Hello,

We build site vehicles and sell them from a catalogue to hospitals, universities and parks. Customers keep asking for a six-seat, low-speed electric people mover with a driver, open at the sides, that also takes somebody in a wheelchair. We expect to sell 200 a year.

It carries six people, driver included, 450 kg in all, at 19 km/h on surfaced paths. Some sites have a short 12 % service ramp. Site rules and our technicians' training fix a 48 V traction supply and a 6 kW motor rating. It should run five hours on a charge and refill within ten hours from an ordinary 230 V, 16 A socket. The brakes must work with the electrics dead.

Older riders must be able to step straight in, so the floor can be no more than 260 mm above the road. A manual wheelchair up to 650 mm wide, 150 kg with its occupant, must board from either side and be held down. Some seats may be lost while it rides. Whatever it boards over must travel with the vehicle, take 300 kg and need no power. Every seat needs a lap belt on the usual 7/16-20 UNF anchorage of ECE R14. Handrails and the brake pedal must take 500 N.

Our customers' sheds and paths allow 4.3 m of length, 2.1 m of width over the mirrors and 2.3 m of height, and it must turn round in a yard 12 m wide. Footbridges limit the empty mass to 1,150 kg. It lives outdoors in rain and full sun, and a gardener should be able to change a wheel.

We need a works cost below 16,000 euros each, with no more than 120,000 euros spent on tooling. How and where things are made is up to you.

Regards,
Product manager, site vehicles

**Design reasoning**

**What a 260 mm floor does to the layout**

The step height decides almost everything. Under the cabin I have the floor, a frame and whatever the wheelchair boards over, and all of it must clear the road. Two main rails of 50 x 70 x 3 tube, with their tops at 226 mm, a 4 mm aluminium floor and a 3 mm mat put the rider's foot at 233 mm with half the load aboard.

The battery can't lie there. Five hours needs about 10 kWh, and the two 5.4 kWh modules I can buy are 250 mm in their smallest dimension. With 86 mm of clearance the floor would pass 340 mm. So they go over the front axle, through windows in two steel bulkheads, with the driver on a pedestal above them. Seating the driver behind the front wheels would be simpler to steer, but it puts the 520 mm tyres ahead of the footwell and makes the vehicle about 4.4 m long, past the limit. Over the axle it is 3.9 m.

Motor and axle go under the rear seat for two. Between the axles stands a bench for three, 1,200 mm wide, which gives a 1,600 mm body and leaves 250 mm a side for mirrors. The ceiling leaves 1,585 mm above the mat, so adults stoop. Standing headroom of 1.9 m would take the roof past 2.3 m.

With 300 kg at the middle of the 2,345 mm wheelbase, the two main rails alone see 2,943 x 2,345 / 4 = 1.73 kN m, about 67 MPa in S235. The cabin's sill rails share that. Own weight and bumps add to it.

**Ramps in 70 mm**

A lift needs power, which the brief rules out. One long ramp at 1 in 8 would be almost 1.9 m, and the body is 1.6 m wide. I take two ramps of 1,200 mm, one above the other between 86 and 156 mm, each pulled out to its own side. Links lift the inner end to floor height and lean past centre. A flap bridges to the floor, and its pegs drop into holes there and lock the links. The price is a slope of about 10 degrees, or 11 with the vehicle empty, so a helper has to push. A 150 kg chair then needs 280 N, so a self-braking hand winch, hooked in on the far side, must draw it up and let it down.

The deck is four hollow aluminium planks, 840 mm wide and 14 mm thick. At 300 kg in mid-span they see 883 N m. Their second moment is about 127,000 mm4, so the stress is 49 MPa before kerbs and runners help.

For the chair, the bench's back folds and the bench tumbles forward. That leaves 1,130 mm, with the footrests between the bench's legs. The grab handles swing round their poles, which leaves 718 mm between the clamp's lever and the far kerb. Four flush belt reels hold the chair.

For the bench belts I take 5 g on three people, 11 kN, acting 200 mm above the cushion. About the front leg pivots the rear foot lifts with 11 x 563 / 425 = 14.6 kN. The bought floor latch is rated at 25 kN. R14's lowest pull, 7.4 kN a belt, would make it 29 kN, so the latch must be stronger, unless the buyer settles on less.

**Torque for the service ramp**

At the mass limits, 1,600 kg on 12 % with 1.5 % rolling drag asks (0.119 + 0.015) x 15,700 N x 0.26 m = 547 N m at the wheels. A 6 kW motor at 2,000 rpm gives 29 N m, with a 67 N m peak. Two spur stages, 20:60 and 20:69, make 10.35:1. That gives 19 km/h, about 280 N m rated and 630 N m peak after losses. Rated torque alone holds only about 5 %, so the 12 % ramp has to be short.

Hub motors would save the gears but need two motors and two inverters, which the cost aim won't bear. One motor, a bought differential and two half shafts do the work, with standard ball bearings on all three gear shafts.

The rear axle is a rigid swing axle on two trailing arms. A beam axle in front would drop onto the main rails within 34 mm of droop, and I want about 50, so the front has unequal wishbones. All four coil-over dampers are alike, with springs of 68 N/mm that are longer in front.

The driver sits over the axle, so the column runs down between the feet to a bevel box, and a shaft leads back to a rack behind the axle. Locks of about 44 degrees inside and 34 outside swing the outer mirror on a radius of about 5.05 m. Hydraulic discs in front, drums behind and a cable parking brake need no current.

**200 a year and a small tooling budget**

Injection moulds for body panels this size would swallow the tooling money, and hand-laid glass fibre costs hours on every vehicle. Vacuum-formed ASA needs one cheap mould per shell and comes out coloured. It asks for draft, generous radii and an even 3 to 5 mm wall. In the sun it grows about 3 mm a metre more than steel, so roof, screen surround and tail panels sit on thick rubber strips, and fenders and rear quarters are held in rubber well nuts.

The frame is sawn and bent steel tube with laser-cut plates, welded and powder-coated. The cabin floor and the covers are laser-cut aluminium sheet, and ramp planks, tracks and pillar covers are extrusions. The gear case is milled from plate, because a casting die doesn't pay at 200. Wheels, hubs, brakes, rack, dampers, seat hardware, windscreen, lamps and power units are bought.

**Cables, assembly and service**

The 50 mm² battery leads run inside the left main rail. The harness and the rear brake lines run inside the right one. Motor leads loop freely over the gear case, and each front brake hose has a bow for lock and droop.

The frame is welded and coated first. The rear axle is built on the bench and raised from below, then come the front suspension, power units and cab, floor and ramps, seats, skins, roof and windscreen.

For a wheel change, the fender or rear quarter comes off sideways with its spat. The 200 A disconnect is under a footwell hatch, and the inverter is behind another below the rear seat. The motor comes off a closed gear case by four long screws.

**Against the brief**

- Six seats and 450 kg: met on seats. The frame under full load is to be tested.
- 48 V, 6 kW: met. 19 km/h is reached on the tyre's full radius of 260 mm; it will be a little less as the tyre flattens under load, so the motor must turn slightly faster than 2,000 rpm, and the speed is to be tested.
- 12 % ramp: met on torque for short climbs, 630 against 547 N m. Motor heating is to be tested.
- Five hours: to be tested. On the level, rolling drag takes 0.015 x 15,700 N x 5.3 m/s = 1.25 kW at the wheels. With losses and lamps I expect about 2 kW, which uses 10 of 10.8 kWh and leaves little for hills. Worn to 80 %, the modules last 4.3 hours, so they must grow, or the buyer must say how much of the five is driving.
- Recharge: met, 10.8 kWh / 1.5 kW is a little over 7 hours.
- Brakes without power: met by layout. The pedal at 500 N is to be tested.
- Floor: not shown yet, 233 mm by calculation at half load. Empty, 2,207 N less on four wheels at about 32 N/mm each lets it rise 17 mm, to about 250 mm. That margin is thin, so it is to be measured.
- Wheelchair: the way in takes 650 mm of width from either side, met. Turning the chair to face forward within 1,130 mm fails over 924 mm of length, and the longest standard chairs, at 1,200 mm, won't fit. They sweep √(1,200² + 650²) = 1,365 mm, so the cabin must grow by 300 mm. The hold-downs are to be tested. A belt for the occupant isn't in the model yet and must be added.
- Ramp at 300 kg: planks at 49 MPa if all four share it, 98 MPa if only two do. That must be worked out, with their softened welds; links and slides to be tested. No power needed.
- Belts: every seat has one. The five passengers' belts are on the right thread; the driver's comes with the bought seat, and its thread is to be checked. Anchorage strength is to be tested once the bench latch is settled.
- Handrails: 500 N at the upper clamp gives 157 MPa at the pole's pin hole, in S355. Handles and sockets are to be tested.
- Size: met, 3.9 m long, or 4.2 m with the longer cabin, 1.88 m over mirrors, 2.04 m high.
- Turning: met by calculation, about 10.1 m, or 11.1 m with the longer cabin.
- Empty mass: estimated at 1,000 kg without the longer cabin and the winch, to be weighed with them.
- Weather: coated steel and coloured plastic. Spray and sun are to be tested.
- Wheel change: met by layout, with four screws to a panel and four nuts to a wheel, to be tried with a gardener. A jack has to be added.
- Cost and tooling: not costed yet against 16,000 and 120,000 euros. Formed shells, sawn tube, the milled case and the single motor serve them.

Of three more weak spots I accept only the last. At half load the ramp tracks ride only 86 mm above the road and the spats about 65 mm, and fully laden some 17 mm less, so sharp crests will scrape. Atop a 12 % ramp the longer cabin needs 0.119 x 2,645 / 4 = 79 mm, so springs twice as stiff, with helper springs that keep the rear ones seated at full droop, must hold 86 mm laden at the same empty height. But at about 200 N/mm a tyre flattens by 20 mm under 4 kN, well over the 7 mm between. At the ramp's foot the front lip needs 0.12 x 1,190 = 143 mm and would have 152 less those 20. So the body must ride at least 13 mm higher, with the floor still within 260 mm. A laden front tyre carries an estimated 410 kg against 447 kg, which is allowed only below 20 km/h. At 1,600 kg that becomes 452 kg, with 696 kg on the rear axle. The longer wheelbase can raise it to (1,600 - 696 x 2,345 / 2,645) / 2 = 491 kg, and downhill the vehicle can run faster, so the tyres must bear 500 kg at road speed. And three adults on the bench have 400 mm each.

The model that follows has none of these changes yet; all but 3 hold up its release.

1. Redraw the cabin, with 76 MPa in the rails and a belt for the wheelchair's occupant, and try the chair's turn.
2. Choose tyres, springs, ride height and winch, and try them on a 12 % ramp.
3. Set the motor's speed.
4. Settle battery, jack, bench latch and plank stress, and cost vehicle and tooling.

design.py (build123d, millimetres) builds the pieces and their assembly, and ends with product, the parts list, where each made piece names the folder of its shop programs. Its other words: bodies: what moves as one, the first standing still; joins: how the copies of a body hold; joints: a tree, each at 0 in the pose drawn; stops: copies that meet at the end of a range; loops: pins that close a linkage; couples: gears, screws, belts and cables; rolls: how it runs on the floor; springs: their two ends; cables: drawn only; order: each copy with the way it comes from, and how far; show: about six seconds of the product at work; along: threaded on before the wire is fixed; carries: the load of its use; yearly: how many are made in a year; spec: the ratings, loads, sizes and flows of such a product; drives: what moves each axis; tools: tool points with their payload. Part 1 of 7:

FILE: design.py
"""Six-seat low-speed electric people mover. x runs to the vehicle's left, y from the front lip rearward, z up from the road."""
import math
from functools import cache

from build123d import *


X, Y, Z = Vector(1, 0, 0), Vector(0, 1, 0), Vector(0, 0, 1)
CUT, KEEP = Mode.SUBTRACT, Mode.INTERSECT
SIDES = (1, -1)  # left, right

# ---- Package
LENGTH, HALF_WIDTH = 3900, 800
FRONT_AXLE, REAR_AXLE = 1240, 3585
TYRE_R, TYRE_W = 260, 135  # 135/80R12 on a 12 x 4 rim
FRONT_WHEEL_X, REAR_WHEEL_X = 575, 635

# ---- Holes for fasteners
CLEAR = {3: 3.4, 4: 4.5, 5: 5.5, 6: 6.6, 8: 9, 10: 11, 12: 12.2}
JIG_CLEAR = 12.5  # M12 through two plates that are welded on singly
TAPPER_CLEAR, TAPPER_PILOT = 5.5, 3.8  # tapping screws 4.8
RIVET_NUT_D, SMALL_NUT_D = 11, 9  # flush rivet nuts M8 and M6
CRUSH_SLEEVE = (14, 2.5)  # welded through a tube where a bolt clamps it
SLEEVE_HOLE = CRUSH_SLEEVE[0] + 0.2
EDGE_BREAK = 0.3  # on both faces of cut sheet that a hand meets; brushed after cutting
GAP = 0.1  # bond line; the bead of adhesive beside it is left out

# ---- Frame: welded hollow sections (width, height, wall)
RAIL, POST, BAR, STAY = (50, 70, 3), (50, 50, 3), (40, 40, 2), (30, 30, 2)
FRAME_LOW = 156
FRAME_TOP = FRAME_LOW + RAIL[1]
FRAME_MID = FRAME_LOW + RAIL[1] / 2
RAIL_X, SILL_X, PILLAR_X, HOOP_X, POST_X = 225, 730, 705, 545, 300
RAIL_IN, RAIL_OUT, SILL_IN, SILL_OUT = RAIL_X - 25, RAIL_X + 25, SILL_X - 25, SILL_X + 25
HOOP_IN, HOOP_OUT = HOOP_X - 15, HOOP_X + 15
FIREWALL_Y, FIREWALL_T, DECK_T = 150, 1.5, 2
FRAME_FRONT = FIREWALL_Y + FIREWALL_T
DECK, DECK_END = FRAME_TOP + DECK_T, 905
STEP_Y, B_PILLAR_Y, BENCH_FOOT_Y, BENCH_LATCH_Y, PIVOT_TIE_Y = 760, 1595, 2290, 2715, 3155
RISER_Y, SILL_END, C_PILLAR_Y, TAIL_Y = 3345, 3290, 3737, 3855
HOOP_R = 100
CAB_TOP, SEAT_BARS = 778, (1000, 1360)
REAR_TOP, REAR_FRONT = 620, 3262
UPPER_FRAME = REAR_TOP - STAY[1]
COWL_TOP, TAIL_TOP, CEILING = 960, 1130, 1818
A_PILLAR_DEPTH, A_PILLAR_ARC, A_PILLAR_FOOT, A_PILLAR_END = 75, (19, 38), 640, 850
HEADER_Y, ROOF_FRONT_Y, ROOF_BOW_Y = 660, 800, 2650
CAP_T, LINER_T = 10, 1.5
STEP_BAR_X, STEP_BAR_SKEW = -608, 15  # under the driver's step
ROOF_FRAME = CEILING + LINER_T
LINER_JOINTS = (B_PILLAR_Y + 60, ROOF_BOW_Y)
CABLE_PORTS, CABLE_PORT_D = (830, 875), 24  # in the top of each main rail

# ---- Floor
FLOOR_T, MAT_T, STEP_MAT_T = 4, 3, 6
FLOOR = FRAME_TOP + FLOOR_T
CABIN_FRONT = B_PILLAR_Y + 15 + GAP
EDGE_X, EDGE_Y, EDGE_SCREW_X = (738, 785), (1660, 3255), 746
EDGE_SCREWS = [1700, 2080, 2460, 2840, 3215]
TIE_RAILS, TIE_RAIL_SIZE = (2615, 3075), (1400, 28)
ANCHORS, ANCHOR_WELL, ANCHOR_SCREW, ANCHOR_PLATE = [(370, 2060), (130, 3200)], 80, 48, (130, 8)  # flush wheelchair belt reels, ahead of the chair and behind it
LATCH_WELL, LATCH_FLANGE, LATCH_SCREW = (125, 70), (165, 82, 5), (147, 45)  # the bench's flush latch: half sizes, and its screws

WALL, THICK_WALL, ROOF_WALL = 3, 4, 5
BELT = FRAME_TOP - 3  # top of the white band
SKIN_FOOT = 235
RIM_X = HOOP_OUT + GAP  # fenders and quarters end on the hoops
LAND_X = 768  # their flat land, which carries the spats
LIP_END, SILL_START, SPAT_START = 715, 1700, 3292
LIP_PLAN = [(0, -2, 5000), (596, 40, 120), (810, 760, 400), (810, 1100, 110)]  # x, y, radius
SCREEN_AXIS, SCREEN_R, SCREEN_CROWN = (1835, 635), 1800, 5000  # y, z of the axis; radius of the glass in side view and in plan
SCREEN_LOW, SCREEN_TOP, SCREEN_X = 1004, 1868, 587
GLASS_X, GLASS_T, GLAZING_BEAD, SPINDLE_HOLE = 540, 5, (4, 14), 32  # the bead is thick enough for the surround to grow against the glass
WINDOW = [(-488, 1072, 25), (128, 1072, 20), (132, 1266, 30), (242, 1266, 30), (318, 1072, 25), (488, 1072, 25), (488, 1838, 25), (-488, 1838, 25)]
# ASA grows 3 mm a metre more than steel in the sun, so the large panels are bonded on thick rubber that shears, or screwed into rubber nuts
SCREEN_PAD_X, SCREEN_PAD_ARC, CAP_PAD = (533, 551), (19.5, 37.5), (25, 140, 40)  # strips up both pillars, and foam pads; all a little squeezed
SCUTTLE_HALF, SCUTTLE_STRIP, HEADER_PAD, HEADER_PAD_AT = 480, 18, (40, 24, 18), (150, 43.1)  # under the screen's foot and behind its top: x and lean
ROOF_PAD, ROOF_PADS = (200, 20, 18, 16), (1000, 1450, 1900, 2400, 2900, 3400)  # length, height, width at foot and top; y of each pair
TAIL_PAD, TAIL_PAD_X, TAIL_PADS = (12, 200), 536, (340, 670, 965)
TAB, TAB_REACH, FOOT_TAB, WELL_NUT = (30, 28, 3), 15, (28, 45, 3), (12.7, 16, 16, 1.5)  # well nut: body, its length, flange, its thickness
FENDER_SCREWS, QUARTER_SCREWS, QUARTER_END_SCREW = (1000, 1360), (3420, 3840), 300  # y along the rims; z at the quarter's two ends
FENDER_BLOCK, FENDER_BLOCKS = (28, 24, 30), (928, 1540)
DEFLECTOR_SCREWS = (22, 28.5, 35)  # lean of the screen at each
DEFLECTOR_DEPTH, DEFLECTOR_HOLE = A_PILLAR_DEPTH + 15 + GAP, 6.5
DEFLECTOR_PLAN = [(532, 1205, 6), (594, 1205, 35), (594, 1008, 6), (634, 1050, 100), (696, 1330, 2000), (780, 1790, 90), (594, 1812, 6), (594, 1670, 35), (532, 1670, 6)]  # x, z
WIPER_X, WIPER_LEAN, WIPER_TILT = 187, 19, (0.055, 25)
WIPER_BLADE = [(22.5, 290), (30, 320), (38, 350)]  # lean and x on the glass
WIPER_SWEEP = 90
HEADLAMP, HEADLAMP_D = (413, 698), 168
LAMP_SLANT, HEADLAMP_DEPTH, TURN_LAMP_DEPTH = 0.2, 99, 76
TURN_LAMP, TURN_LAMP_D = (476, 853), 82
TAIL_LAMP, TAIL_LAMP_D = (430, 600), 120
APRON_SCREW_X, APRON_SCREW_Z, APRON_SLOPE = (300, 429), 345, 0.1
VENTS, VENT_X, VENT_SIZE, TOW_CAP = (256, 276, 296), -290, (150, 10), (239, 380)
COVER_SIZE, COVER_WALL, COVER_TOP = (110, 190), 2.5, 1705  # pillar covers
B_COVER_X, C_COVER_X, B_COVER_MITRE = 703, 695, 50
TAIL_DEPTH, TAIL_SPLIT = 32, 800
ANTENNA_Y = 1070

# Control cages of the sculpted panels, on their inner faces
NOSE_ROWS = [(412, 452, 200), (419, 458, 100), (424, 466, 20), (455, 496, 16), (570, 586, 12), (690, 588, 12), (860, 588, 22), (950, 588, 58), (1040, 588, 88)]  # z, half width, y on the centreline
NOSE_SECTION = [(0, 0), (0.34, 6), (0.64, 32), (0.84, 58), (0.963, 80)]  # share of the half width, set-back
APRON_ROWS = [(215, -52), (245, -16), (280, 0), (310, 0), (380, 0), (420, 0), (460, 0)]  # z, flare
ROOF_ROWS = [(622, 560, 1785), (630, 585, 1832), (680, 612, 1862), (900, 690, 1935), (1250, 748, 1972), (1700, 760, 2004), (2500, 760, 2016), (3200, 758, 2016), (3600, 750, 2000),
             (3790, 740, 1960), (3846, 700, 1875), (3856, 680, 1785)]  # y, half width, crown
ROOF_SECTION = [(0, 0), (0.3, 0.01), (0.6, 0.06), (0.82, 0.18), (0.96, 0.45), (1, 1)]  # share of the half width, share of the drop to the eaves
EAVES, ROOF_HEM = 1850, 1785
CAP_ROWS = [(495, 1838), (560, 1896), (700, 1942), (1000, 1998), (1300, 2028), (1580, 2040), (1720, 2022), (1800, 1970)]  # y, crown
CAP_SECTION = [(0, 0, 0), (200, 3, 3), (400, 12, 14), (520, 26, 30), (580, 60, 58), (612, 90, 120), (640, 100, 180)]  # x, set-back at the front, drop
CAP_PLAN = [(0, 505), (598, 505), (598, 745, 500), (582, 900, 800), (574, 1490, 1000), (556, 1700, 170), (0, 1733)]
CAP_PADS = [(380, 1040), (380, 1270)]
FENDER_SECTION = [(0, 205), (0, 270), (0, 330), (0, 400), (0, 475), (42, 520), (100, 575), (135, 660), (146, 742), (158, 768), (195, 772), (245, 776)]  # set-in from the land, z
FENDER_ROWS = [(746, 250, -95), (751, 150, -80), (762, 40, -40), (830, 8, -8), (880, 0, 0), (930, 0, 0), (1250, 0, 0), (1500, 0, 0), (1640, 0, 0)]  # y, set-in, change of height
QUARTER_SECTION = [(0, 205, 0), (0, 270, 0), (0, 340, 0), (0, 420, 0), (0, 510, 30), (20, 580, 55), (80, 608, 95), (150, 613, 150), (245, 618, 172)]  # set-in from the land, z, rise toward the rear pillar
QUARTER_ROWS = [(3263, 250, 0, -90), (3268, 130, 0, -80), (3280, 25, 0, -60), (3350, 0, 0, -8), (3450, 0, 0, 0), (3530, 0, 0.15, 0), (3610, 0, 1, 0), (3760, 0, 1, 0), (3835, 0, 0.9, 0),
                (3878, 18, 0.7, -15), (3884, 130, 0.6, -25), (3889, 250, 0.6, -30)]  # y, set-in, share of the rise, change of height
FRONT_SPAT = [(675, 152, 222), (750, 148, 222), (820, 92, 222), (880, 70, 232), (960, 66, 318), (1070, 64, 400), (1270, 64, 420), (1450, 68, 398), (1545, 74, 310), (1610, 112, 222),
              (1670, 150, 222), (1740, 150, 222)]  # y, lower edge, upper edge
REAR_SPAT = [(3250, 150, 222), (3310, 146, 222), (3380, 132, 262), (3480, 128, 370), (3620, 130, 440), (3780, 140, 446), (3865, 160, 420), (3886, 175, 385), (3892, 185, 370)]
WELT_D, FRONT_WELT, REAR_WELT = 6, [(897, 257, 0), (1040, 389, 330), (1259, 422, 720), (1472, 391, 280), (1584, 263, 0)], [(3367, 260, 0), (3574, 447, 400), (3805, 440, 240), (3852, 421, 0)]  # y, z, radius
FRONT_ARCH = [(975, 200), (975, 245, 20), (1120, 392, 100), (1225, 404, 30), (1280, 352, 30), (1420, 352, 120), (1505, 245, 20), (1505, 200)]  # behind the spats, higher where the steered tyre rises
REAR_ARCH = [(3495, 200), (3495, 260, 20), (3590, 384, 100), (3810, 384, 80), (3810, 200)]
BOSS_D, BOSS_SLOPE, BOSS_LENGTHS, PANEL_HOLE = 18, 11, (24, 19), 6.5  # bosses inside the spats
FRONT_BOSSES, REAR_BOSSES = ([(953, 258), (1530, 271)], [(1320, 367)]), ([(3482, 314)], [(3655, 401), (3750, 407)])  # y, z of the long and the short ones
DASH_ROWS = [(162, 935, 0), (168, 1010, 0), (180, 1075, 0), (270, 1100, 0), (345, 1120, 0.1), (420, 1132, 0.9), (495, 1134, 1), (540, 1130, 1), (553, 1060, 0.5), (566, 935, 0)]  # y, top, share of the hood
DASH_SECTION = [(0, 1, 1), (110, 1, 1), (205, 1, 1), (250, 1, 0.8), (305, 1, 0.1), (360, 1, 0), (460, 0.98, 0), (510, 0.93, 0), (517, 0.5, 0), (524, 0, 0)]  # x, share of the height, share of the hood
DASH_HOOD = 205
SCREEN_TILT = 29.3  # the window is cut square to this lean

# ---- Cab
FOOTWELL = (395, 205, 740, 480)  # half width, front, rear, top
FOOTWELL_BARS, HATCH_HALF, HATCH_T = (290, 447, 715), 370, 3  # the hatch lies between the last two bars
PEDALS, PEDAL_Y, PEDAL_STROKE = (-215, -105, 190), 400, 20  # accelerator, brake, parking brake
CABINET, CABINET_SPLIT = (425, 665, 330, 735, 808), 612  # x, x, y, y, top
CABINET_LATCHES, INLET, CABINET_HANDLE = (410, 665), (545, 498), (672, 492)
SEAL_GAP, SEAL_WEB, SEAL_LIP, VENT_HOOD = 2, 2.4, (2, 12), (260, 64, 20)  # the lid's seal, squeezed by a sixth, and the hood over the vents
SPLASH_X, SPLASH_T, SPLASH_WAY = 262, 1.5, (290, 325)  # walls that keep the front tyres' spray off the battery studs and contactors
RESERVOIR_AT, RESERVOIR = (-200, 560), (90, 48, 70)  # brake fluid, on the firewall ahead of the pedals
CONSOLE, CONSOLE_AT = (260, 495, 245), (482, 1192)
SHEET_T = 2
PARTITION_TOP, SIDE_SCREEN = 1050, [(915, 965, 20), (1560, 965), (1560, 1700), (1290, 1712, 200), (985, 1610, 200), (915, 1300, 400)]
MIRROR_AT, MIRROR_SIZE, MIRROR_STAY = (868, 365, 1222), (140, 62, 250), [(568, 193.5, 975), (568, 193.5, 1090), (762, 322, 1090), (762, 322, 1270)]
MIRROR_STAY_D, SET_SCREW_L = 16, 20
SIDE_SCREEN_T, SIDE_SCREEN_SCREWS = 8, [(985, 990), (1330, 990)]  # y, z: bolted to the console, and bonded to the pillar
INNER_MIRROR, MARKER_AT, SPEAKER_AT, CURTAIN = (370, 618, 1775), (1566, 570), (400, 900), (52, 790, 1800)
SEAT_BOLT_X, CONSOLE_SCREW_X = 170, 450

# ---- Front suspension and steering
PIVOT_X, ARM_LOW, ARM_HIGH, LOWER_ARM, UPPER_ARM = 280, 175, 365, 232, 205  # the steering axis leans in 8 deg: 38 of scrub radius
CASTER = 4  # 18 of trail
PLATE_T, FORK, PIVOT_SPAN, WEB_START, WISHBONE_ROOT = 6, 33, 160, 19, 27
LOWER_WEB, UPPER_WEB, TRAILING_WEB = 110, 83, 140
PIVOT_TUBE, PIVOT_SLEEVE, BUSH_FLANGE, BUSH_FLANGE_D, BUSH_FIT = (36, 6, 149.6), (20, 3.5, PIVOT_SPAN - 0.4), 4.8, 32, 0.08  # the arms keep 0.4 of end float
DAMPER_EAR, DAMPER_TOP_X, DAMPER_LENGTH, DAMPER_STROKE = (140, 36), 380, 298, 36
BUMP_RUBBER = (13.9, 40, 48, 36)  # bore, tip, foot, length: it grips the rod and takes the last 16 of the damper's stroke
SPRING, SPRING_COILS, SPRING_SEAT = (14, 100, 206), 9, 56  # wire, outside, fitted length; active coils; height of its seat
FRONT_SPRING_FREE, REAR_SPRING_FREE = 275, 245  # 68 N/mm: 4.7 and 2.6 kN hold the drawn height at half load; 710 MPa in front at full bump
SEAT_R, SEAT_PILOT_R, BUMP_SEAT = SPRING[1] / 2, SPRING[1] / 2 - SPRING[0] - 0.5, SPRING_SEAT + SPRING[2] - 6
TOWER_BEAM, TOWER_ACCESS = (50, 30, 3), 30
BALL_D, BALL_NECK, BALL_REACH, TANG_BOLTS = 30, 16, 28, (40, 85)  # bolt-on ball joints
UPRIGHT_D, UPRIGHT_THREAD = 32, (16, 28, 34)  # diameter, length, depth of the drilled hole
KNUCKLE_X, KNUCKLE_T, KNUCKLE_HALF, HUB_BOLT, CALIPER_BOLT = 535, 12, 64, 33, (70, 30)
HUB_PILOT, HUB_SPIGOT = 62, 8
STEER_ARM, TIE_ROD, STUD_RISE = (28, 120, 50), 220, 20  # inboard of and behind the steering axis, and above the hub: 44 deg inner, 34 outer
RACK_Y, RACK_Z, RACK_TRAVEL, STEER_LOCK = FRONT_AXLE + 112, 308, 71.5, 630  # the bevel box reverses the column, so the rack lies over its pinion
RACK_SCREWS = [(-110, 268), (110, 268), (0, 353)]
SHAFT_Z, BEVEL_Y, COLUMN_LEAN, COLUMN_L, STEERING_WHEEL_D = 284, 316, 25, 1085, 370
WHEEL_PCD, WHEEL_PILOT, HUB_LENGTH = 100, 54, 62  # car wheel flange: 4 studs M12 x 1.5 on 100

# ---- Transaxle and swing axle
FIRST_STAGE, FINAL_STAGE = (2, 20, 60), (2.5, 20, 69)  # module, pinion, wheel: 10.35 to 1
FINAL_CENTRES = FINAL_STAGE[0] * (FINAL_STAGE[1] + FINAL_STAGE[2]) / 2
MOTOR_CENTRES = FINAL_CENTRES + FIRST_STAGE[0] * (FIRST_STAGE[1] + FIRST_STAGE[2]) / 2
BACKLASH, BEARING_FIT, SEAT_FIT, SPLINE_PLAY, MOTOR_PILOT = 0.12, 0.01, 0.02, 0.08, 39  # journals k5, seats M6
INPUT_SPLINE, COUNTER_SPLINE, AXLE_SPLINE = (1, 17), (1.25, 24), (1, 26)  # module, teeth
CASE_TILT, CASE_ROOM, CASE_HALF, CASE_FLANGE = 28, 45, 67, 12
CASE_RADII, CASE_WALL, CASE_RIM = (94, 67), 8, 26
BEARINGS = {"axle": (40, 68, 15), "counter": (25, 52, 15), "input": (20, 47, 14)}  # 6008, 6205, 6204
AXLE_TUBE, AXLE_PCD, MOTOR_PCD, CROWN_PCD = (60, 4), 96, 125, 114
AXLE_TAP, MOTOR_TAP, AXLE_DOWEL = (15.8, 18.2), (15, 17.5), (10.5, 12)  # depths of thread or seat, and of the drill: blind, so that no oil passes
DOWEL_SLOT = (9, 8.04)  # for the second ISO 2338 dowel 8 m6, in the motor side case: it only keeps the halves from turning
AXLE_SEAL, SEAL_FIT, LEAD_IN = (52, 7), 0.4, 0.8
SWING_TUBE, SWING_BUSH_FIT = (44, 3, PIVOT_TUBE[2]), 0.6  # rubber bushes let the axle roll a little
SWING_X, SWING_PIVOT, SWING_EYE, LUG_REACH = 380, (3222, 186), (3470, 200), 42

# ---- Ramps: two, one above the other, each pulled out to its own side
RAMP_Y, RAMP_REACH, RAMP_LEVELS = 2730, 1200, (96, 131)  # hinge to toe, for 300 kg; heights of the left and the right hinge, stowed
PLANKS, PLANK_W, PLANK_Z, PLANK_END, TREAD_T = 4, 210, (-10, 4), 1130, 1
RAMP_HALF = PLANK_W * PLANKS / 2
KERB_T, KERB_TOP, TOE_T, HAND_SLOT = 6, 22, 4, (120, 28)  # the kerbs are as high as the room under the floor allows
RUNNER, RUNNER_Z, RUNNER_ENDS = (40, 20, 2), 6, (20, 1110)
RUNNER_OUT = RAMP_HALF + KERB_T + RUNNER[0]
TRACK_HALF, TRACK_LOW, TRACK_FLANGE, TRACK_BACK, TRACK_WALL, TRACK_SCREW, TAPE_T = 790, 86, 7, 16, RUNNER_OUT + 9, RUNNER_OUT + 33, 0.5
LINK_T, LINKS, LINK_SWING, LINK_ROD, LINK_EYE, HINGE_TUBE = 8, (121, 86), 97, 12, 10, (19, 3.3)
SLIDE_SIZE, SLIDE_TAIL, CARRIAGE_TAIL, CARRIAGE_BAR = 20, 258, 150, (20, 10)
HEAD_X, FLAP_L, FLAP_T, FLAP_LIFT = 820, 66, 3, 120  # the raised hinge, and the flap that bridges from it to the floor
PEG_AT, PEG_SIZE, PEG_HOLE = (55, 400), (8, 9), 12  # the flap's pegs drop into the floor and lock the raised ramp
RAMP_LATCH_X, LATCH_DEPTH, LATCH_STROKE, LATCH_HOLE = 650, 20, 30, 10

# ---- Seats and rails
BENCH_HALF, BENCH_FRONT, BENCH_REAR, BENCH_FRAME, BENCH_TOP = 600, 2262, 2690, 535, 625
BENCH_PIVOT_Z, BENCH_LEG_X, BENCH_RAIL_Y, BENCH_END_X = 262, 340, 2320, 555
BENCH_BEAM, LEG_WALL, RAIL_WALL = (40, 40, 4), 3, 2
LOOP_HALF, LOOP_HINGE_Z, LOOP_FOOT_Z, LOOP_FOLD, BENCH_STAY = 110, 470, 212, 85, (40, 8)  # the stay ties the bench to the latch against 5 g on its belts
RECLINER_AT, BACK_LEAN, BACK_HEIGHT, BACK_FOLD = (2740, 680), 14, (-45, 445), 100
BACK_AHEAD, BACK_T, BOARD_T, PAD_T = 20, 45, 3, 30
BENCH_PAD, REAR_PAD, PAD_GAP, PAD_RISE = (372, 440), (455, 440), 10, 200
REAR_HALF, REAR_CUSHION, REAR_BACK_AT = 490, (3275, 3625, 80), (3680, 745)
BACK_STAY_X, BENCH_REELS, BENCH_BUCKLES, REAR_REEL_X, REAR_BUCKLE_X = 330, (520, 150, -520), (230, -150, -230), 420, 60
BELT_THREAD, BELT_SLEEVE_D = (11.11, 1.27), 18  # 7/16-20 UNF, the belt anchorage of ECE R14
POLE_X, POLE_Y, POLE_D, HANDLE_D, CLAMPS = 715, 2390, 34, 28, (705, 1190)
SWIVEL, SWIVEL_PIN, SWIVEL_PIN_DROP = (52, 48), (6, 50), 31
ARM_HOOP_X, ARM_HOOP_Y, ARM_HOOP_TOP, ARM_SCREW_X = 523, (3440, 3790), 890, 501

# ---- Electrics
BATTERY, BATTERY_X, BATTERY_Y, BATTERY_SILL, TRAY_T = (250, 560, 260), 128, 1220, 400, 3
SWITCHGEAR_X, SWITCHGEAR_Y = (330, 110, -110, -330), 842  # plus, minus, precharge, resistor
DISCONNECT_AT, BRANCH_FUSES = (285, 580), [(345, 630), (345, 510)]  # under the hatch; the charger's fuse, then the converter's
BREAKER_AT, EARTH_AT = (640, 660), (600, 385)  # in the cabinet
INVERTER, INVERTER_Z, INVERTER_PLATE_SCREWS = (280, 190, 75), 375, (290, 460)
REAR_HATCH, REAR_HATCH_LAP = (510, 230), 20  # the opening ahead of the inverter
PORTS_Y, PORT_Z, PORT_D, PORTS_X = (360, 705), 300, 36, (340, -290)  # cable ways: through cabinet and footwell, and through the pedestal
PILLAR_WAY_Y, ROOF_WAY_X, SPEAKER_WAY_Y, LEAD_HOLE = 1550, 690, 1580, 14
PCB, PCB_HOLES, PCB_AT, PCB_PLUG_Y, STANDOFF_L = (80, 130, 1.6), (33, 58), (600, 530), 55, 20


# ---------------------------------------------------------------- Features that many pieces share
def sin(degrees):
    return math.sin(math.radians(degrees))


def cos(degrees):
    return math.cos(math.radians(degrees))


def tan(degrees):
    return math.tan(math.radians(degrees))


def at(origin, z=Z, x=None):
    """The place of a copy whose own z (and x) point that way."""
    return Plane(origin=origin, z_dir=z, x_dir=x).location


def path(points, radii, closed=False):
    """Straight lines through the points, each corner rounded to its radius."""
    points, marks, edges = [Vector(p) for p in points], [], []
    for k, (p, r) in enumerate(zip(points, radii)):
        if r:
            a, b = (points[k - 1] - p).normalized(), (points[(k + 1) % len(points)] - p).normalized()
            half = a.get_angle(b) / 2
            marks.append((p + a * (r / tan(half)), p + (a + b).normalized() * (r / sin(half) - r), p + b * (r / tan(half))))
        else:
            marks.append((p,))
    for k, mark in enumerate(marks):
        if len(mark) == 3:
            edges.append(Edge.make_three_point_arc(*mark))
        ahead = marks[(k + 1) % len(marks)][0]
        if (closed or k < len(marks) - 1) and (ahead - mark[-1]).length > 1e-6:
            edges.append(Edge.make_line(mark[-1], ahead))
    return Wire(edges)


def outline(points):
    """A sketch through corners (u, v) or (u, v, radius)."""
    face = Face(path([p[:2] for p in points], [p[2] if len(p) > 2 else 0 for p in points], closed=True))
    return face if face.normal_at().Z > 0 else -face


def oblong(u0, u1, v0, v1, r=0):
    return outline([(u0, v0, r), (u1, v0, r), (u1, v1, r), (u0, v1, r)])


def both_halves(half):
    """The corners of an outline that is symmetric about u = 0."""
    return [*half, *((-p[0], *p[1:]) for p in half[::-1] if p[0])]


def prism(sketch, axis, start, end, mode=Mode.ADD):
    """Extrudes a sketch in (y, z) along X, in (x, z) along Y or in (x, y) along Z."""
    plane = {"X": Plane.YZ.offset(start), "Y": Plane.XZ.offset(-start), "Z": Plane.XY.offset(start)}[axis]
    extrude(plane * sketch, amount=end - start, dir={"X": X, "Y": Y, "Z": Z}[axis], mode=mode)


def block(x0, x1, y0, y1, z0, z1, r=0, mode=Mode.ADD):
    """A box between limits, all edges rounded to r."""
    box = Solid.make_box(x1 - x0, y1 - y0, z1 - z0, Plane((x0, y0, z0)))
    add(box.fillet(r, box.edges()) if r else box, mode=mode)


def rods(starts, way, d, length, mode=Mode.ADD):
    add([Solid.make_cylinder(d / 2, length, Plane(origin=p, z_dir=way)) for p in starts], mode=mode)


def holes(starts, way, d, depth):
    rods(starts, way, d, depth, CUT)


def lead_in(mouth, way, d):
    """The chamfer at the mouth of a bore."""
    add(Solid.make_cone(d / 2 + LEAD_IN, d / 2 - 1, LEAD_IN + 1, Plane(origin=mouth, z_dir=way)), mode=CUT)


def break_edges(part, way, size):
    """Chamfers the rims of the faces that lie across that way; size 0 leaves the blank as it is cut."""
    if size:
        chamfer(part.faces().filter_by(Axis((0, 0, 0), way)).edges(), size)


def turned(profile, mode=Mode.ADD):
    """Revolves corners (radius, z) about Z."""
    revolve(Plane.XZ * outline(profile), Axis.Z, mode=mode)


def ring(bore, outside, z0, z1, mode=Mode.ADD):
    turned([(bore / 2, z0), (outside / 2, z0), (outside / 2, z1), (bore / 2, z1)], mode)


def circle_of(count, diameter, z=0, first=0):
    return [(diameter / 2 * cos(first + 360 * k / count), diameter / 2 * sin(first + 360 * k / count), z) for k in range(count)]


def box_section(size):
    """Cold-formed hollow section, corner radius 1.5 x wall."""
    w, h, wall = size
    return Face(oblong(-w / 2, w / 2, -h / 2, h / 2, 1.5 * wall).outer_wire(), [oblong(wall - w / 2, w / 2 - wall, wall - h / 2, h / 2 - wall, wall / 2).outer_wire()])


def round_section(d, wall):
    return Face(Wire.make_circle(d / 2), [Wire.make_circle(d / 2 - wall)])


def bent_tube(section, points, radii):
    """A tube bent in a plane that holds its first three points."""
    a, b, c = (Vector(p) for p in points[:3])
    sweep(Plane(origin=a, z_dir=b - a, x_dir=(b - a).cross(c - b)) * section, path(points, [0, *radii, 0]))


def fold(points, t, r):
    """The edge view of a sheet of thickness t whose middle runs through the points, bent to the inside radius r."""
    points = [Vector(p) for p in points]
    normals = [Z.cross(b - a).normalized() for a, b in zip(points, points[1:])]
    shifts = [normals[0], *((m + n) / (1 + m.dot(n)) for m, n in zip(normals, normals[1:])), normals[-1]]
    turns = [0, *(math.copysign(1, m.cross(n).Z) for m, n in zip(normals, normals[1:])), 0]
    sides = [[(*tuple(p + s * (side * t / 2))[:2], abs(turn) * (r + t / 2 - side * turn * t / 2)) for p, s, turn in zip(points, shifts, turns)] for side in SIDES]
    return outline(sides[0] + sides[1][::-1])


def tray(length, width, height, t):
    """A sheet box on z = 0, open at the top, with four folded walls and relieved corners."""
    x, y, r = length / 2, width / 2, 2 * t
    prism(fold([(t / 2 - x, height), (t / 2 - x, t / 2), (x - t / 2, t / 2), (x - t / 2, height)], t, t), "Y", r + t / 2 - y, y - r - t / 2)
    prism(fold([(t / 2 - y, height), (t / 2 - y, t / 2), (y - t / 2, t / 2), (y - t / 2, height)], t, t), "X", r + t / 2 - x, x - r - t / 2)


def pan(plan, depth, edge, draft=4):
    """A drafted solid on a plan, with its top edge rounded."""
    with BuildPart() as part:
        extrude(plan, amount=depth, taper=draft)
        fillet(part.faces().sort_by(Axis.Z)[-1].edges(), edge)
    return part.part


def spans(points):
    p = [points[0] * 2 - points[1], *points, points[-1] * 2 - points[-2]]
    return [[(a + b * 4 + c) / 6, (b * 2 + c) / 3, (b + c * 2) / 3, (b + c * 4 + d) / 6] for a, b, c, d in zip(p, p[1:], p[2:], p[3:])]


def surface(cage, outward, symmetric=False):
    """The smooth cubic surface that a cage of control points gives, facing outward. symmetric: the rows are halves, from x = 0."""
    rows = [[Vector(p) for p in row] for row in cage]
    if symmetric:
        rows = [[Vector(-p.X, p.Y, p.Z) for p in row[:0:-1]] + row for row in rows]
    for order in (rows, rows[::-1]):
        skin = Shell([Face.make_bezier_surface(list(patch)) for strip in zip(*map(spans, order)) for patch in zip(*(spans(list(c)) for c in zip(*strip)))])
        if sum(f.normal_at(0.5, 0.5).dot(outward) for f in skin.faces()) > 0:
            return skin


def sheet_over(skin, wall=WALL):
    add(Solid.thicken(skin, wall), clean=False)


def right_hand(piece):
    with BuildPart() as part:
        add(mirror(piece, Plane.YZ, mode=Mode.PRIVATE), clean=False)
    return part.part


def pairs(points):
    """Each point and its mirror image on the right side."""
    return [(side * x, *rest) for x, *rest in points for side in SIDES]


def on(points, way):
    """Places for fasteners whose heads look that way."""
    return [at(p, way) for p in points]


def moved(points, way, distance):
    return [Vector(p) + way * distance for p in points]


def box_tube(size, axis, start, end):
    """A hollow section on that axis; the width lies level."""
    prism(box_section(size), axis, start, end)


# ---------------------------------------------------------------- Outer panels, drawn in the vehicle's own coordinates
def screen_point(angle, x=0, depth=0):
    """A point of the windscreen's outer face at that lean, or depth behind it."""
    r = SCREEN_R - depth - (SCREEN_CROWN - math.sqrt(SCREEN_CROWN**2 - x * x))
    return Vector(x, SCREEN_AXIS[0] - r * cos(angle), SCREEN_AXIS[1] + r * sin(angle))


def screen_sweep(section, first=8, last=50):
    """Revolves a section in (x, depth behind the glass's centreline) about the windscreen's axis."""
    plane = Plane(origin=screen_point(first), x_dir=X, z_dir=(0, sin(first), cos(first)))
    with BuildPart() as part:
        revolve(plane * section, Axis((0, *SCREEN_AXIS), -X), last - first)
    return part.part


def crown(x, depth=0):
    return x, SCREEN_CROWN - math.sqrt((SCREEN_CROWN - depth) ** 2 - x * x)


SURROUND_SEAT = GLASS_T + GLAZING_BEAD[0]
SURROUND_BACK = SURROUND_SEAT + THICK_WALL


def surround_plug(w):
    """What lies behind the surround, w under its outer face: a crowned seat for the glass that turns into the pillars."""
    seat, corner = SURROUND_SEAT + w, 42 - w
    lean = math.degrees(math.asin(GLASS_X / SCREEN_CROWN))
    a = Vector((SCREEN_CROWN - seat) * sin(lean), SCREEN_CROWN - (SCREEN_CROWN - seat) * cos(lean))
    centre = a + Vector(-sin(lean), cos(lean)) * corner
    m, b = (centre + Vector(sin(k), -cos(k)) * corner for k in (30, 55))
    c = b + Vector(cos(55), sin(55)) * 90
    flip = lambda p: (-p.X, p.Y)
    with BuildSketch() as section:
        with BuildLine():
            ThreePointArc(flip(a), (0, seat), a)
            ThreePointArc(a, m, b)
            ThreePointArc(flip(a), flip(m), flip(b))
            Polyline(b, c, (c.X, 200 + w), (-c.X, 200 + w), flip(c), flip(b))
        make_face()
    return screen_sweep(section.face(), 8 - w / 3, 50 + w / 3)


def screen_frame(angle, x, depth):
    """A plane square to the windscreen's side view, depth behind its centreline, z looking out."""
    return Plane(origin=screen_point(angle, 0, depth) + X * x, x_dir=X, z_dir=(0, -cos(angle), sin(angle)))


WIPER = Plane(origin=screen_point(WIPER_LEAN, WIPER_X), z_dir=(WIPER_TILT[0], -cos(WIPER_TILT[1]), sin(WIPER_TILT[1])), x_dir=(cos(WIPER_TILT[1]), WIPER_TILT[0], 0))


def spindle_hole():
    holes([WIPER.origin + WIPER.z_dir * 15], -WIPER.z_dir, SPINDLE_HOLE, 35)


def window_opening():
    """The window as it is seen from SCREEN_TILT above."""
    y = lambda z: SCREEN_AXIS[0] - math.sqrt((SCREEN_R - crown(WINDOW[0][0])[1]) ** 2 - (z - SCREEN_AXIS[1]) ** 2)
    return outline([(x, y(z) * sin(SCREEN_TILT) + z * cos(SCREEN_TILT), r) for x, z, r in WINDOW])


def jig_holes():  # under the windscreen's bond line
    return [Plane(origin=screen_point(angle, side * 514), z_dir=(0, -cos(SCREEN_TILT), sin(SCREEN_TILT))) for angle in (17, 40) for side in SIDES]


def make_screen_surround():
    with BuildPart() as part:
        add(surround_plug(0))
        add(surround_plug(THICK_WALL), mode=CUT)
        block(-SCREEN_X, SCREEN_X, 0, 1000, SCREEN_LOW, SCREEN_TOP, mode=KEEP)
        extrude(Rot(-SCREEN_TILT, 0, 0) * (Plane.XZ * window_opening()), amount=1000, both=True, mode=CUT)
        for seat in jig_holes():
            holes([seat.origin], -seat.z_dir, 6.5, 15)
        spindle_hole()
    return part.part


def crowned_band(half, front, back):
    """What lies between two depths behind the glass's outer face."""
    with BuildSketch() as section:
        with BuildLine():
            for depth in (front, back):
                ThreePointArc(crown(-half, depth), crown(0, depth), crown(half, depth))
            for side in SIDES:
                Line(crown(side * half, front), crown(side * half, back))
        make_face()
    return screen_sweep(section.face())


def glass_outline(inset):
    return outline(both_halves([(GLASS_X - 2 - inset, SCREEN_LOW + 4 + inset, 15), (GLASS_X - 18 - inset, SCREEN_TOP - 2 - inset, 20)]))


def make_windscreen():
    with BuildPart() as part:
        add(crowned_band(GLASS_X, 0, GLASS_T))
        prism(glass_outline(0), "Y", 0, 1000, KEEP)
        spindle_hole()
    return part.part


def make_glazing_bead():
    with BuildPart() as part:
        add(crowned_band(GLASS_X, GLASS_T, SURROUND_SEAT))
        prism(glass_outline(4), "Y", 0, 1000, KEEP)
        prism(glass_outline(4 + GLAZING_BEAD[1]), "Y", 0, 1000, CUT)
    return part.part


def make_spindle_grommet():  # its inner lip is left out
    normal = (WIPER.origin - screen_point(WIPER_LEAN, 0, SCREEN_CROWN)).normalized()
    with BuildPart() as part:
        rods([WIPER.origin], normal, SPINDLE_HOLE + 8, 2)
        rods([WIPER.origin + WIPER.z_dir * 2], -WIPER.z_dir, SPINDLE_HOLE + 0.2, SURROUND_BACK + 4)
        holes([WIPER.origin + WIPER.z_dir * 10], -WIPER.z_dir, 21.8, 30)
    return part.part


def make_screen_pad():
    """Fills the gap between a screen pillar and the surround."""
    (inner, outer), middle, pillar = SCREEN_PAD_X, sum(SCREEN_PAD_X) / 2, A_PILLAR_DEPTH - STAY[0] / 2
    front = [(x - middle, crown(x, SURROUND_BACK)[1] + sink) for x, sink in ((inner, -0.2), (outer, 1))]
    with BuildPart() as part:
        add(screen_sweep(outline([*front, (outer - middle, pillar), (inner - middle, pillar)]), *SCREEN_PAD_ARC))
    return part.part


SCUTTLE_Z = SCREEN_LOW - 4


def make_scuttle():
    """A shelf on the firewall's top edge, out to the foot of the surround."""
    lean = math.degrees(math.asin((SCUTTLE_Z - SCREEN_AXIS[1]) / SCREEN_R))
    ends = [tuple(screen_point(lean, x, SURROUND_BACK + 5))[:2] for x in (-SCUTTLE_HALF, 0, SCUTTLE_HALF)]
    with BuildSketch() as plan:
        with BuildLine():
            ThreePointArc(*ends)
            Polyline(ends[2], (SCUTTLE_HALF, FRAME_FRONT), (-SCUTTLE_HALF, FRAME_FRONT), ends[0])
        make_face()
    with BuildPart() as part:
        prism(plan.face(), "Z", SCUTTLE_Z, SCUTTLE_Z + SHEET_T)
        prism(oblong(WIPER_X - 64, WIPER_X + 80, 132, FRAME_FRONT + 10, 5), "Z", SCUTTLE_Z, SCUTTLE_Z + SHEET_T, CUT)  # the wiper's bracket and lead
    return part.part


def make_scuttle_strip():
    with BuildPart() as part:
        add(crowned_band(SCUTTLE_HALF, SURROUND_BACK - 0.2, SURROUND_BACK + SCUTTLE_STRIP))
        block(-600, 600, 0, 300, SCUTTLE_Z + SHEET_T, SCUTTLE_Z + SHEET_T + SCUTTLE_STRIP, mode=KEEP)
    return part.part


HEADER_PAD_DEPTH = crown(HEADER_PAD_AT[0], SURROUND_BACK)[1] + HEADER_PAD[2] - 0.8


def make_header_bracket():
    """Reaches from the header to the top of the screen."""
    seat, t = screen_frame(HEADER_PAD_AT[1], 0, HEADER_PAD_DEPTH + 1.5), 3
    knee, tip = (tuple(seat.origin + seat.y_dir * v)[1:] for v in (20, -14))
    root = Vector(HEADER_Y - STAY[0] / 2, CEILING - STAY[1] + 6)
    way = (Vector(knee) - root).normalized()
    with BuildPart() as part:
        prism(fold([root - X * (t / 2 * way.Y), knee, tip], t, t), "X", -HEADER_PAD[0] / 2, HEADER_PAD[0] / 2)
    return part.part


def deflector_skin():  # curved one way only
    curved = screen_sweep(oblong(400, 900, DEFLECTOR_DEPTH, DEFLECTOR_DEPTH + THICK_WALL)).faces().sort_by(SortBy.AREA)[-1]
    return (curved & Solid.extrude(Plane.XZ * outline(DEFLECTOR_PLAN), Y * 1000)).face()


@cache
def make_left_deflector():
    with BuildPart() as part:
        sheet_over(deflector_skin(), -THICK_WALL)
        for seat in (screen_frame(angle, HOOP_X, DEFLECTOR_DEPTH - 1) for angle in DEFLECTOR_SCREWS):
            holes([seat.origin], -seat.z_dir, DEFLECTOR_HOLE, 8)
    return part.part


def nose_skin():
    cage = []
    for z, half, front in NOSE_ROWS:
        face = [(share * half, front + back * (200 - front) / 188, z) for share, back in NOSE_SECTION]
        cage.append(face + [(half + out, face[-1][1] + (200 - face[-1][1]) * share, z) for out, share in ((-4, 0.3), (1, 0.65), (5, 1))])
    return surface(cage, -Y, symmetric=True)


def disc(u, v, d):
    return Pos(u, v) * Face(Wire.make_circle(d / 2))


def lamp_openings():
    return [disc(side * x, z, d + 3) for (x, z), d in ((HEADLAMP, HEADLAMP_D), (TURN_LAMP, TURN_LAMP_D)) for side in SIDES]


def make_nose():
    with BuildPart() as part:
        sheet_over(nose_skin())
        block(-700, 700, 0, FIREWALL_Y - GAP, 300, SCREEN_LOW - 3, mode=KEEP)
        for opening in lamp_openings():
            prism(opening, "Y", 0, FIREWALL_Y, CUT)
    return part.part


def apron_y(x):
    """The apron's inner face, on its two flat facets."""
    return 45 + APRON_SLOPE * abs(x)


def apron_skin():
    cage = [[(0, apron_y(110) + flare * 0.7, z), *((x, apron_y(x) + flare * 0.7, z) for x in (120, 200, 280, 360, 440, 462)),
             (484 - flare * 0.4, apron_y(484) + flare * 0.6, z), (489 - flare * 0.5, 135, z), (493 - flare * 0.5, 190, z)] for z, flare in APRON_ROWS]
    return surface(cage, -Y, symmetric=True)


def vent_slots():
    return [oblong(VENT_X - VENT_SIZE[0] / 2, VENT_X + VENT_SIZE[0] / 2, z - VENT_SIZE[1] / 2, z + VENT_SIZE[1] / 2, VENT_SIZE[1] / 2) for z in VENTS]


def apron_seats(proud):
    """Where the apron's screws stand, proud of its inner face."""
    seats = [((side * x, apron_y(x), APRON_SCREW_Z), Vector(side * APRON_SLOPE, -1, 0).normalized()) for x in APRON_SCREW_X for side in SIDES]
    return [Plane(origin=Vector(p) + way * proud, z_dir=way) for p, way in seats]


def make_apron():
    with BuildPart() as part:
        sheet_over(apron_skin())
        block(-700, 700, 0, FIREWALL_Y - GAP, SKIN_FOOT, 410, mode=KEEP)
        for slot in vent_slots():
            prism(slot, "Y", 0, FIREWALL_Y, CUT)
        for seat in apron_seats(5):
            holes([seat.origin], -seat.z_dir, 6.5, 8)
    return part.part


def make_tow_cap():
    with BuildPart() as part:
        ring(0, 50, 0, SHEET_T)
    return part.part


def lip_plan(inset):
    plan = outline(both_halves(LIP_PLAN))
    plan = Face(plan.outer_wire().offset_2d(-inset)) if inset else plan
    return plan if plan.normal_at().Z > 0 else -plan


def lip_body(w):
    """The lip's form, w under its outer face. It is also the undertray of the front overhang."""
    depth = BELT + 10 - FRAME_LOW + THICK_WALL + GAP
    return Pos(0, 0, BELT + 10) * Rot(0, 180, 0) * pan(lip_plan(w), depth - w, 36 - w, 3)


LIP_DRAIN = 22  # four drains, through which a socket reaches the bevel box's bolts


def make_front_lip():
    with BuildPart() as part:
        add(lip_body(0))
        add(lip_body(THICK_WALL), mode=CUT)
        block(-900, 900, -50, LIP_END, 0, BELT, mode=KEEP)
        holes([(x, y, FRAME_LOW) for x, y, _ in BEVEL_BOLTS], -Z, LIP_DRAIN, 10)
    return part.part


@cache
def roof_skin():
    cage = []
    for y, half, top in ROOF_ROWS:
        eaves = min(EAVES, ROOF_HEM + (top - ROOF_HEM) * 0.7)
        cage.append([(half * u, y, top - (top - eaves) * v) for u, v in ROOF_SECTION] + [(half + 3, y, (eaves + ROOF_HEM) / 2), (half + 7, y, ROOF_HEM)])
    return surface(cage, Z, symmetric=True)


def make_roof():
    with BuildPart() as part:
        sheet_over(roof_skin(), ROOF_WALL)
        block(-900, 900, 0, 4000, ROOF_FRAME + GAP, 2200, mode=KEEP)
        holes([(0, ANTENNA_Y, CEILING)], Z, 10, 250)
    return part.part


def make_roof_pad():
    length, height, foot, top = ROOF_PAD
    with BuildPart() as part:
        prism(outline([(-foot, 0), (0, 0), (top - foot, height), (-foot, height)]), "Y", -length / 2, length / 2)
    return part.part


def roof_pad_places():
    """On the lining, against the inside of the roof's hem."""
    places = []
    for y in ROOF_PADS:
        front, rear = (max((p for p, _ in roof_skin().find_intersection_points(Axis((0, y + end * ROOF_PAD[0] / 2, ROOF_FRAME), X))), key=lambda p: p.X) for end in (-1, 1))
        out = (rear - front).cross(Z).normalized()
        places += both((front + rear) / 2 + out * 0.5, Z, out)
    return places


@cache
def cap_skin():
    return surface([[(x, y + back * max(0, 1 - k / 3), top - drop * min(1, 0.15 + k * 0.3)) for x, back, drop in CAP_SECTION] for k, (y, top) in enumerate(CAP_ROWS)], Z, symmetric=True)


def make_roof_cap():
    with BuildPart() as part:
        sheet_over(cap_skin())
        prism(outline(both_halves(CAP_PLAN)), "Z", SCREEN_TOP + 1, 2200, KEEP)
        holes([(0, ANTENNA_Y, CEILING)], Z, 10, 250)
    return part.part


def side_x(row_in, section_in):
    """Where a fender's or quarter's cage point lies, between the land and just past the rim."""
    return LAND_X - WALL - 250 * (1 - (1 - row_in / 250) * (1 - section_in / 250))


@cache
def fender_skin():
    return surface([[(side_x(row_in, inset), y, z + change * max(0, z - 400) / 376) for inset, z in FENDER_SECTION] for y, row_in, change in FENDER_ROWS], X)


def cover_front(y):
    return y + POST[0] / 2 + COVER_WALL + GAP - COVER_SIZE[1]


def on_land(*rows):
    return [(LAND_X, y, z) for row in rows for y, z in row]


def rim_seat(skin, y, z, way):
    """Where a screw holds a panel's rim: on the inner skin, z looking out, just so far outboard that its tab's root meets the frame."""
    x = HOOP_OUT + TAB_REACH
    for _ in range(3):
        spot, normal = max(skin.find_intersection_points(Axis((x, y, z), way)), key=lambda hit: hit[0].dot(way))
        x = HOOP_OUT + TAB_REACH * math.sqrt(1 - normal.X**2) + (WELL_NUT[3] + TAB[2]) * normal.X
    return Plane(origin=spot, x_dir=X - normal * normal.X, z_dir=normal)


@cache
def fender_seats():
    return [rim_seat(fender_skin(), y, 0, Z) for y in FENDER_SCREWS]


@cache
def quarter_seats():
    return [rim_seat(quarter_skin(), y, 0, Z) for y in QUARTER_SCREWS] + [rim_seat(quarter_skin(), 0, QUARTER_END_SCREW, way) for way in (-Y, Y)]


def rim_holes(seats):
    for seat in seats:
        holes([seat.origin - seat.z_dir], seat.z_dir, PANEL_HOLE, WALL + 2)


FENDER_END = cover_front(B_PILLAR_Y) - 4
QUARTER_GAP = (cover_front(C_PILLAR_Y) - 4, cover_front(C_PILLAR_Y) + COVER_SIZE[1] + 4)


def fender_cuts():
    """The cut for the pillar is open at the top, so that fender and spat come off sideways to bare the wheel."""
    return [outline(FRONT_ARCH), outline([(FENDER_END, 470, 10), (1560, 400, 200), (1650, 250), (1650, 820), (FENDER_END, 820)])]


@cache
def make_left_fender():
    with BuildPart() as part:
        sheet_over(fender_skin())
        block(RIM_X, 900, 600, CABIN_FRONT - 4, SKIN_FOOT, 900, mode=KEEP)
        for cut in fender_cuts():
            prism(cut, "X", HOOP_X, 900, CUT)
        holes(on_land(*FRONT_BOSSES), -X, PANEL_HOLE, 2 * WALL)
        rim_holes(fender_seats())
    return part.part


@cache
def quarter_skin():
    return surface([[(side_x(row_in, inset), y, z + rise * share + change * max(0, z - 340) / 278) for inset, z, rise in QUARTER_SECTION] for y, row_in, share, change in QUARTER_ROWS], X)


def quarter_cuts():
    front, rear = QUARTER_GAP
    return [outline(REAR_ARCH), outline([(front, 608, 12), (rear, 608, 12), (rear, 830), (front, 830)])]


@cache
def make_left_quarter():
    with BuildPart() as part:
        sheet_over(quarter_skin())
        block(RIM_X, 900, 3200, 4000, SKIN_FOOT, 900, mode=KEEP)
        for cut in quarter_cuts():
            prism(cut, "X", HOOP_X, 900, CUT)
        holes(on_land(*REAR_BOSSES), -X, PANEL_HOLE, 2 * WALL)
        rim_holes(quarter_seats())
    return part.part


def make_panel_tab():
    width, length, t = TAB
    with BuildPart() as part:
        prism(outline([(-TAB_REACH, -width / 2), (length - TAB_REACH, -width / 2, 6), (length - TAB_REACH, width / 2, 6), (-TAB_REACH, width / 2)]), "Z", -t / 2, t / 2)
        holes([(0, 0, t / 2)], -Z, WELL_NUT[0], t)
    return part.part


def make_tail_tab():
    """Lies on the side of a tail post, and reaches back to the quarter's end."""
    (width, length, t), seat = TAB, quarter_seats()[-1]
    middle, x = seat.offset(-WELL_NUT[3] - t / 2), HOOP_OUT + t / 2
    knee, tip = (tuple(middle.origin + middle.x_dir * u)[:2] for u in ((x - middle.origin.X) / middle.x_dir.X, length - TAB_REACH))
    with BuildPart() as part:
        prism(fold([(x, TAIL_Y - STAY[0] + 5), knee, tip], t, t), "Z", -width / 2, width / 2)
        holes([seat.origin - Z * QUARTER_END_SCREW], -seat.z_dir, WELL_NUT[0], 3 * t)
    return part.part


def make_well_nut():  # its body swells behind the tab
    body, length, flange, t = WELL_NUT
    with BuildPart() as part:
        ring(6, flange, 0, t)
        ring(6, body + 0.2, -length, 0)
    return part.part


def make_foot_tab():
    """The slot lets the fender grow."""
    width, length, t = FOOT_TAB
    with BuildPart() as part:
        prism(outline([(-width / 2, TAB_REACH - length), (width / 2, TAB_REACH - length), (width / 2, TAB_REACH, 6), (-width / 2, TAB_REACH, 6)]), "Z", -t, 0)
        prism(oblong(-TAPPER_CLEAR / 2, TAPPER_CLEAR / 2, -4.5, 4.5, TAPPER_CLEAR / 2), "Z", -t, 0, CUT)
    return part.part


def make_fender_block():  # cemented inside a fender's lower edge
    w, length, h = FENDER_BLOCK
    with BuildPart() as part:
        block(-w / 2, w / 2, -length / 2, length / 2, 0, h)
        holes([(0, 0, 0)], Z, TAPPER_PILOT, h)
    return part.part


def make_fender_filler():
    """Closes the body between pedestal and middle pillar."""
    y, z = FENDER_END + 2 + SHEET_T / 2, CAB_TOP + SHEET_T / 2
    with BuildPart() as part:
        prism(fold([(y, 600), (y, z), (B_PILLAR_Y + 15, z)], SHEET_T, SHEET_T), "X", 0, B_COVER_X - COVER_SIZE[0] / 2 - 2 - HOOP_OUT)
    return part.part

def make_quarter_filler():
    """Closes the body between quarter trim and rear pillar."""
    front, rear, foot = QUARTER_GAP[0] + 2, QUARTER_GAP[1] - 2, 610
    with BuildPart() as part:
        prism(fold([(front, foot), (front, 712), (front + 60, 782), (rear, 782), (rear, foot)], SHEET_T, SHEET_T), "X", 0, C_COVER_X - COVER_SIZE[0] / 2 - 2 - HOOP_OUT)
    return part.part


def spat_skin(rows, closed_rear=False):
    cage, out = [], HALF_WIDTH - WALL
    for k, (y, low, high) in enumerate(rows):
        full = [0, 0.55, 1][min(len(rows) - 1 - k, 2)] if closed_rear else 1
        tall = high - low
        section = [(-45, low), (-27, low + 3), (-8 - tall / 25, low + 9), (0, low + 0.45 * tall), (1, low + 0.58 * tall), (0, low + 0.66 * tall), (-3 - tall / 35, high - 9), (-27, high - 4), (-45, high - 1)]
        cage.append([(out - 45 + (45 + x) * full, y, z) for x, z in section])
    return surface(cage, X)


@cache
def make_left_front_spat():
    with BuildPart() as part:
        sheet_over(spat_skin(FRONT_SPAT))
        block(LAND_X + GAP, 900, LIP_END + 2, SILL_START - 2, 0, 600, mode=KEEP)
    return part.part


@cache
def make_left_rear_spat():
    with BuildPart() as part:
        sheet_over(spat_skin(REAR_SPAT, True))
        block(LAND_X + GAP, 900, SPAT_START, 4000, 0, 600, mode=KEEP)
    return part.part


def make_welt(corners):
    """The black bead in the corner between a spat's top and the panel above it."""
    with BuildPart() as part:
        bent_tube(Face(Wire.make_circle(WELT_D / 2)), [(0, y, z) for y, z, _ in corners], [r for *_, r in corners[1:-1]])
    return part.part


def make_spat_boss(length):
    """Its sloping end is cemented into a spat; a screw from inside the wheel arch draws it on."""
    with BuildPart() as part:
        rods([(0, 0, 0)], Z, BOSS_D, length + 5)
        split(bisect_by=Plane(origin=(0, 0, length), z_dir=(-sin(BOSS_SLOPE), 0, -cos(BOSS_SLOPE))))
        holes([(0, 0, 0)], Z, TAPPER_PILOT, length + 5)
    return part.part


def boss_places(kind):
    """The long (0) or the short (1) bosses, each turned to its spat's slope."""
    places = []
    for skin, bosses in ((spat_skin(FRONT_SPAT), FRONT_BOSSES), (spat_skin(REAR_SPAT, True), REAR_BOSSES)):
        for p in on_land(bosses[kind]):
            normal = skin.find_intersection_points(Axis(p, X))[0][1]
            places += both(p, X, Vector(0, normal.Y, normal.Z))
    return places


def dash_skin():
    foot = DASH_ROWS[0][1]
    return surface([[(x, y, foot + (top - foot) * share + DASH_HOOD * hood * up) for x, share, up in DASH_SECTION] for y, top, hood in DASH_ROWS], Z, symmetric=True)


def make_dash():
    with BuildPart() as part:
        sheet_over(dash_skin(), ROOF_WALL)
        block(-600, 600, 100, 700, COWL_TOP + GAP, 1500, mode=KEEP)
    return part.part


def tail_body(half, low, high, w):
    """A tail panel's form, w under its outer face, from 8 ahead of its rim."""
    return Plane(origin=(0, TAIL_Y - 8, 0), x_dir=-X, z_dir=Y) * pan(oblong(w - half, half - w, low + w, high - w, 40 - w), TAIL_DEPTH + 8 - w, 14 - w)


LOWER_TAIL, UPPER_TAIL = (HOOP_OUT - 1, SKIN_FOOT - 25, TAIL_SPLIT - 1), (636, TAIL_SPLIT + 1, TAIL_TOP - 1)


def tail_openings():
    return [disc(side * TAIL_LAMP[0], TAIL_LAMP[1], TAIL_LAMP_D - 20) for side in SIDES]


def make_tail_panel(size, openings=()):
    with BuildPart() as part:
        add(tail_body(*size, 0))
        add(tail_body(*size, WALL), mode=CUT)
        block(-900, 900, TAIL_Y + GAP, 4000, 0, 1500, mode=KEEP)
        for opening in openings:
            prism(opening, "Y", TAIL_Y, LENGTH, CUT)
    return part.part
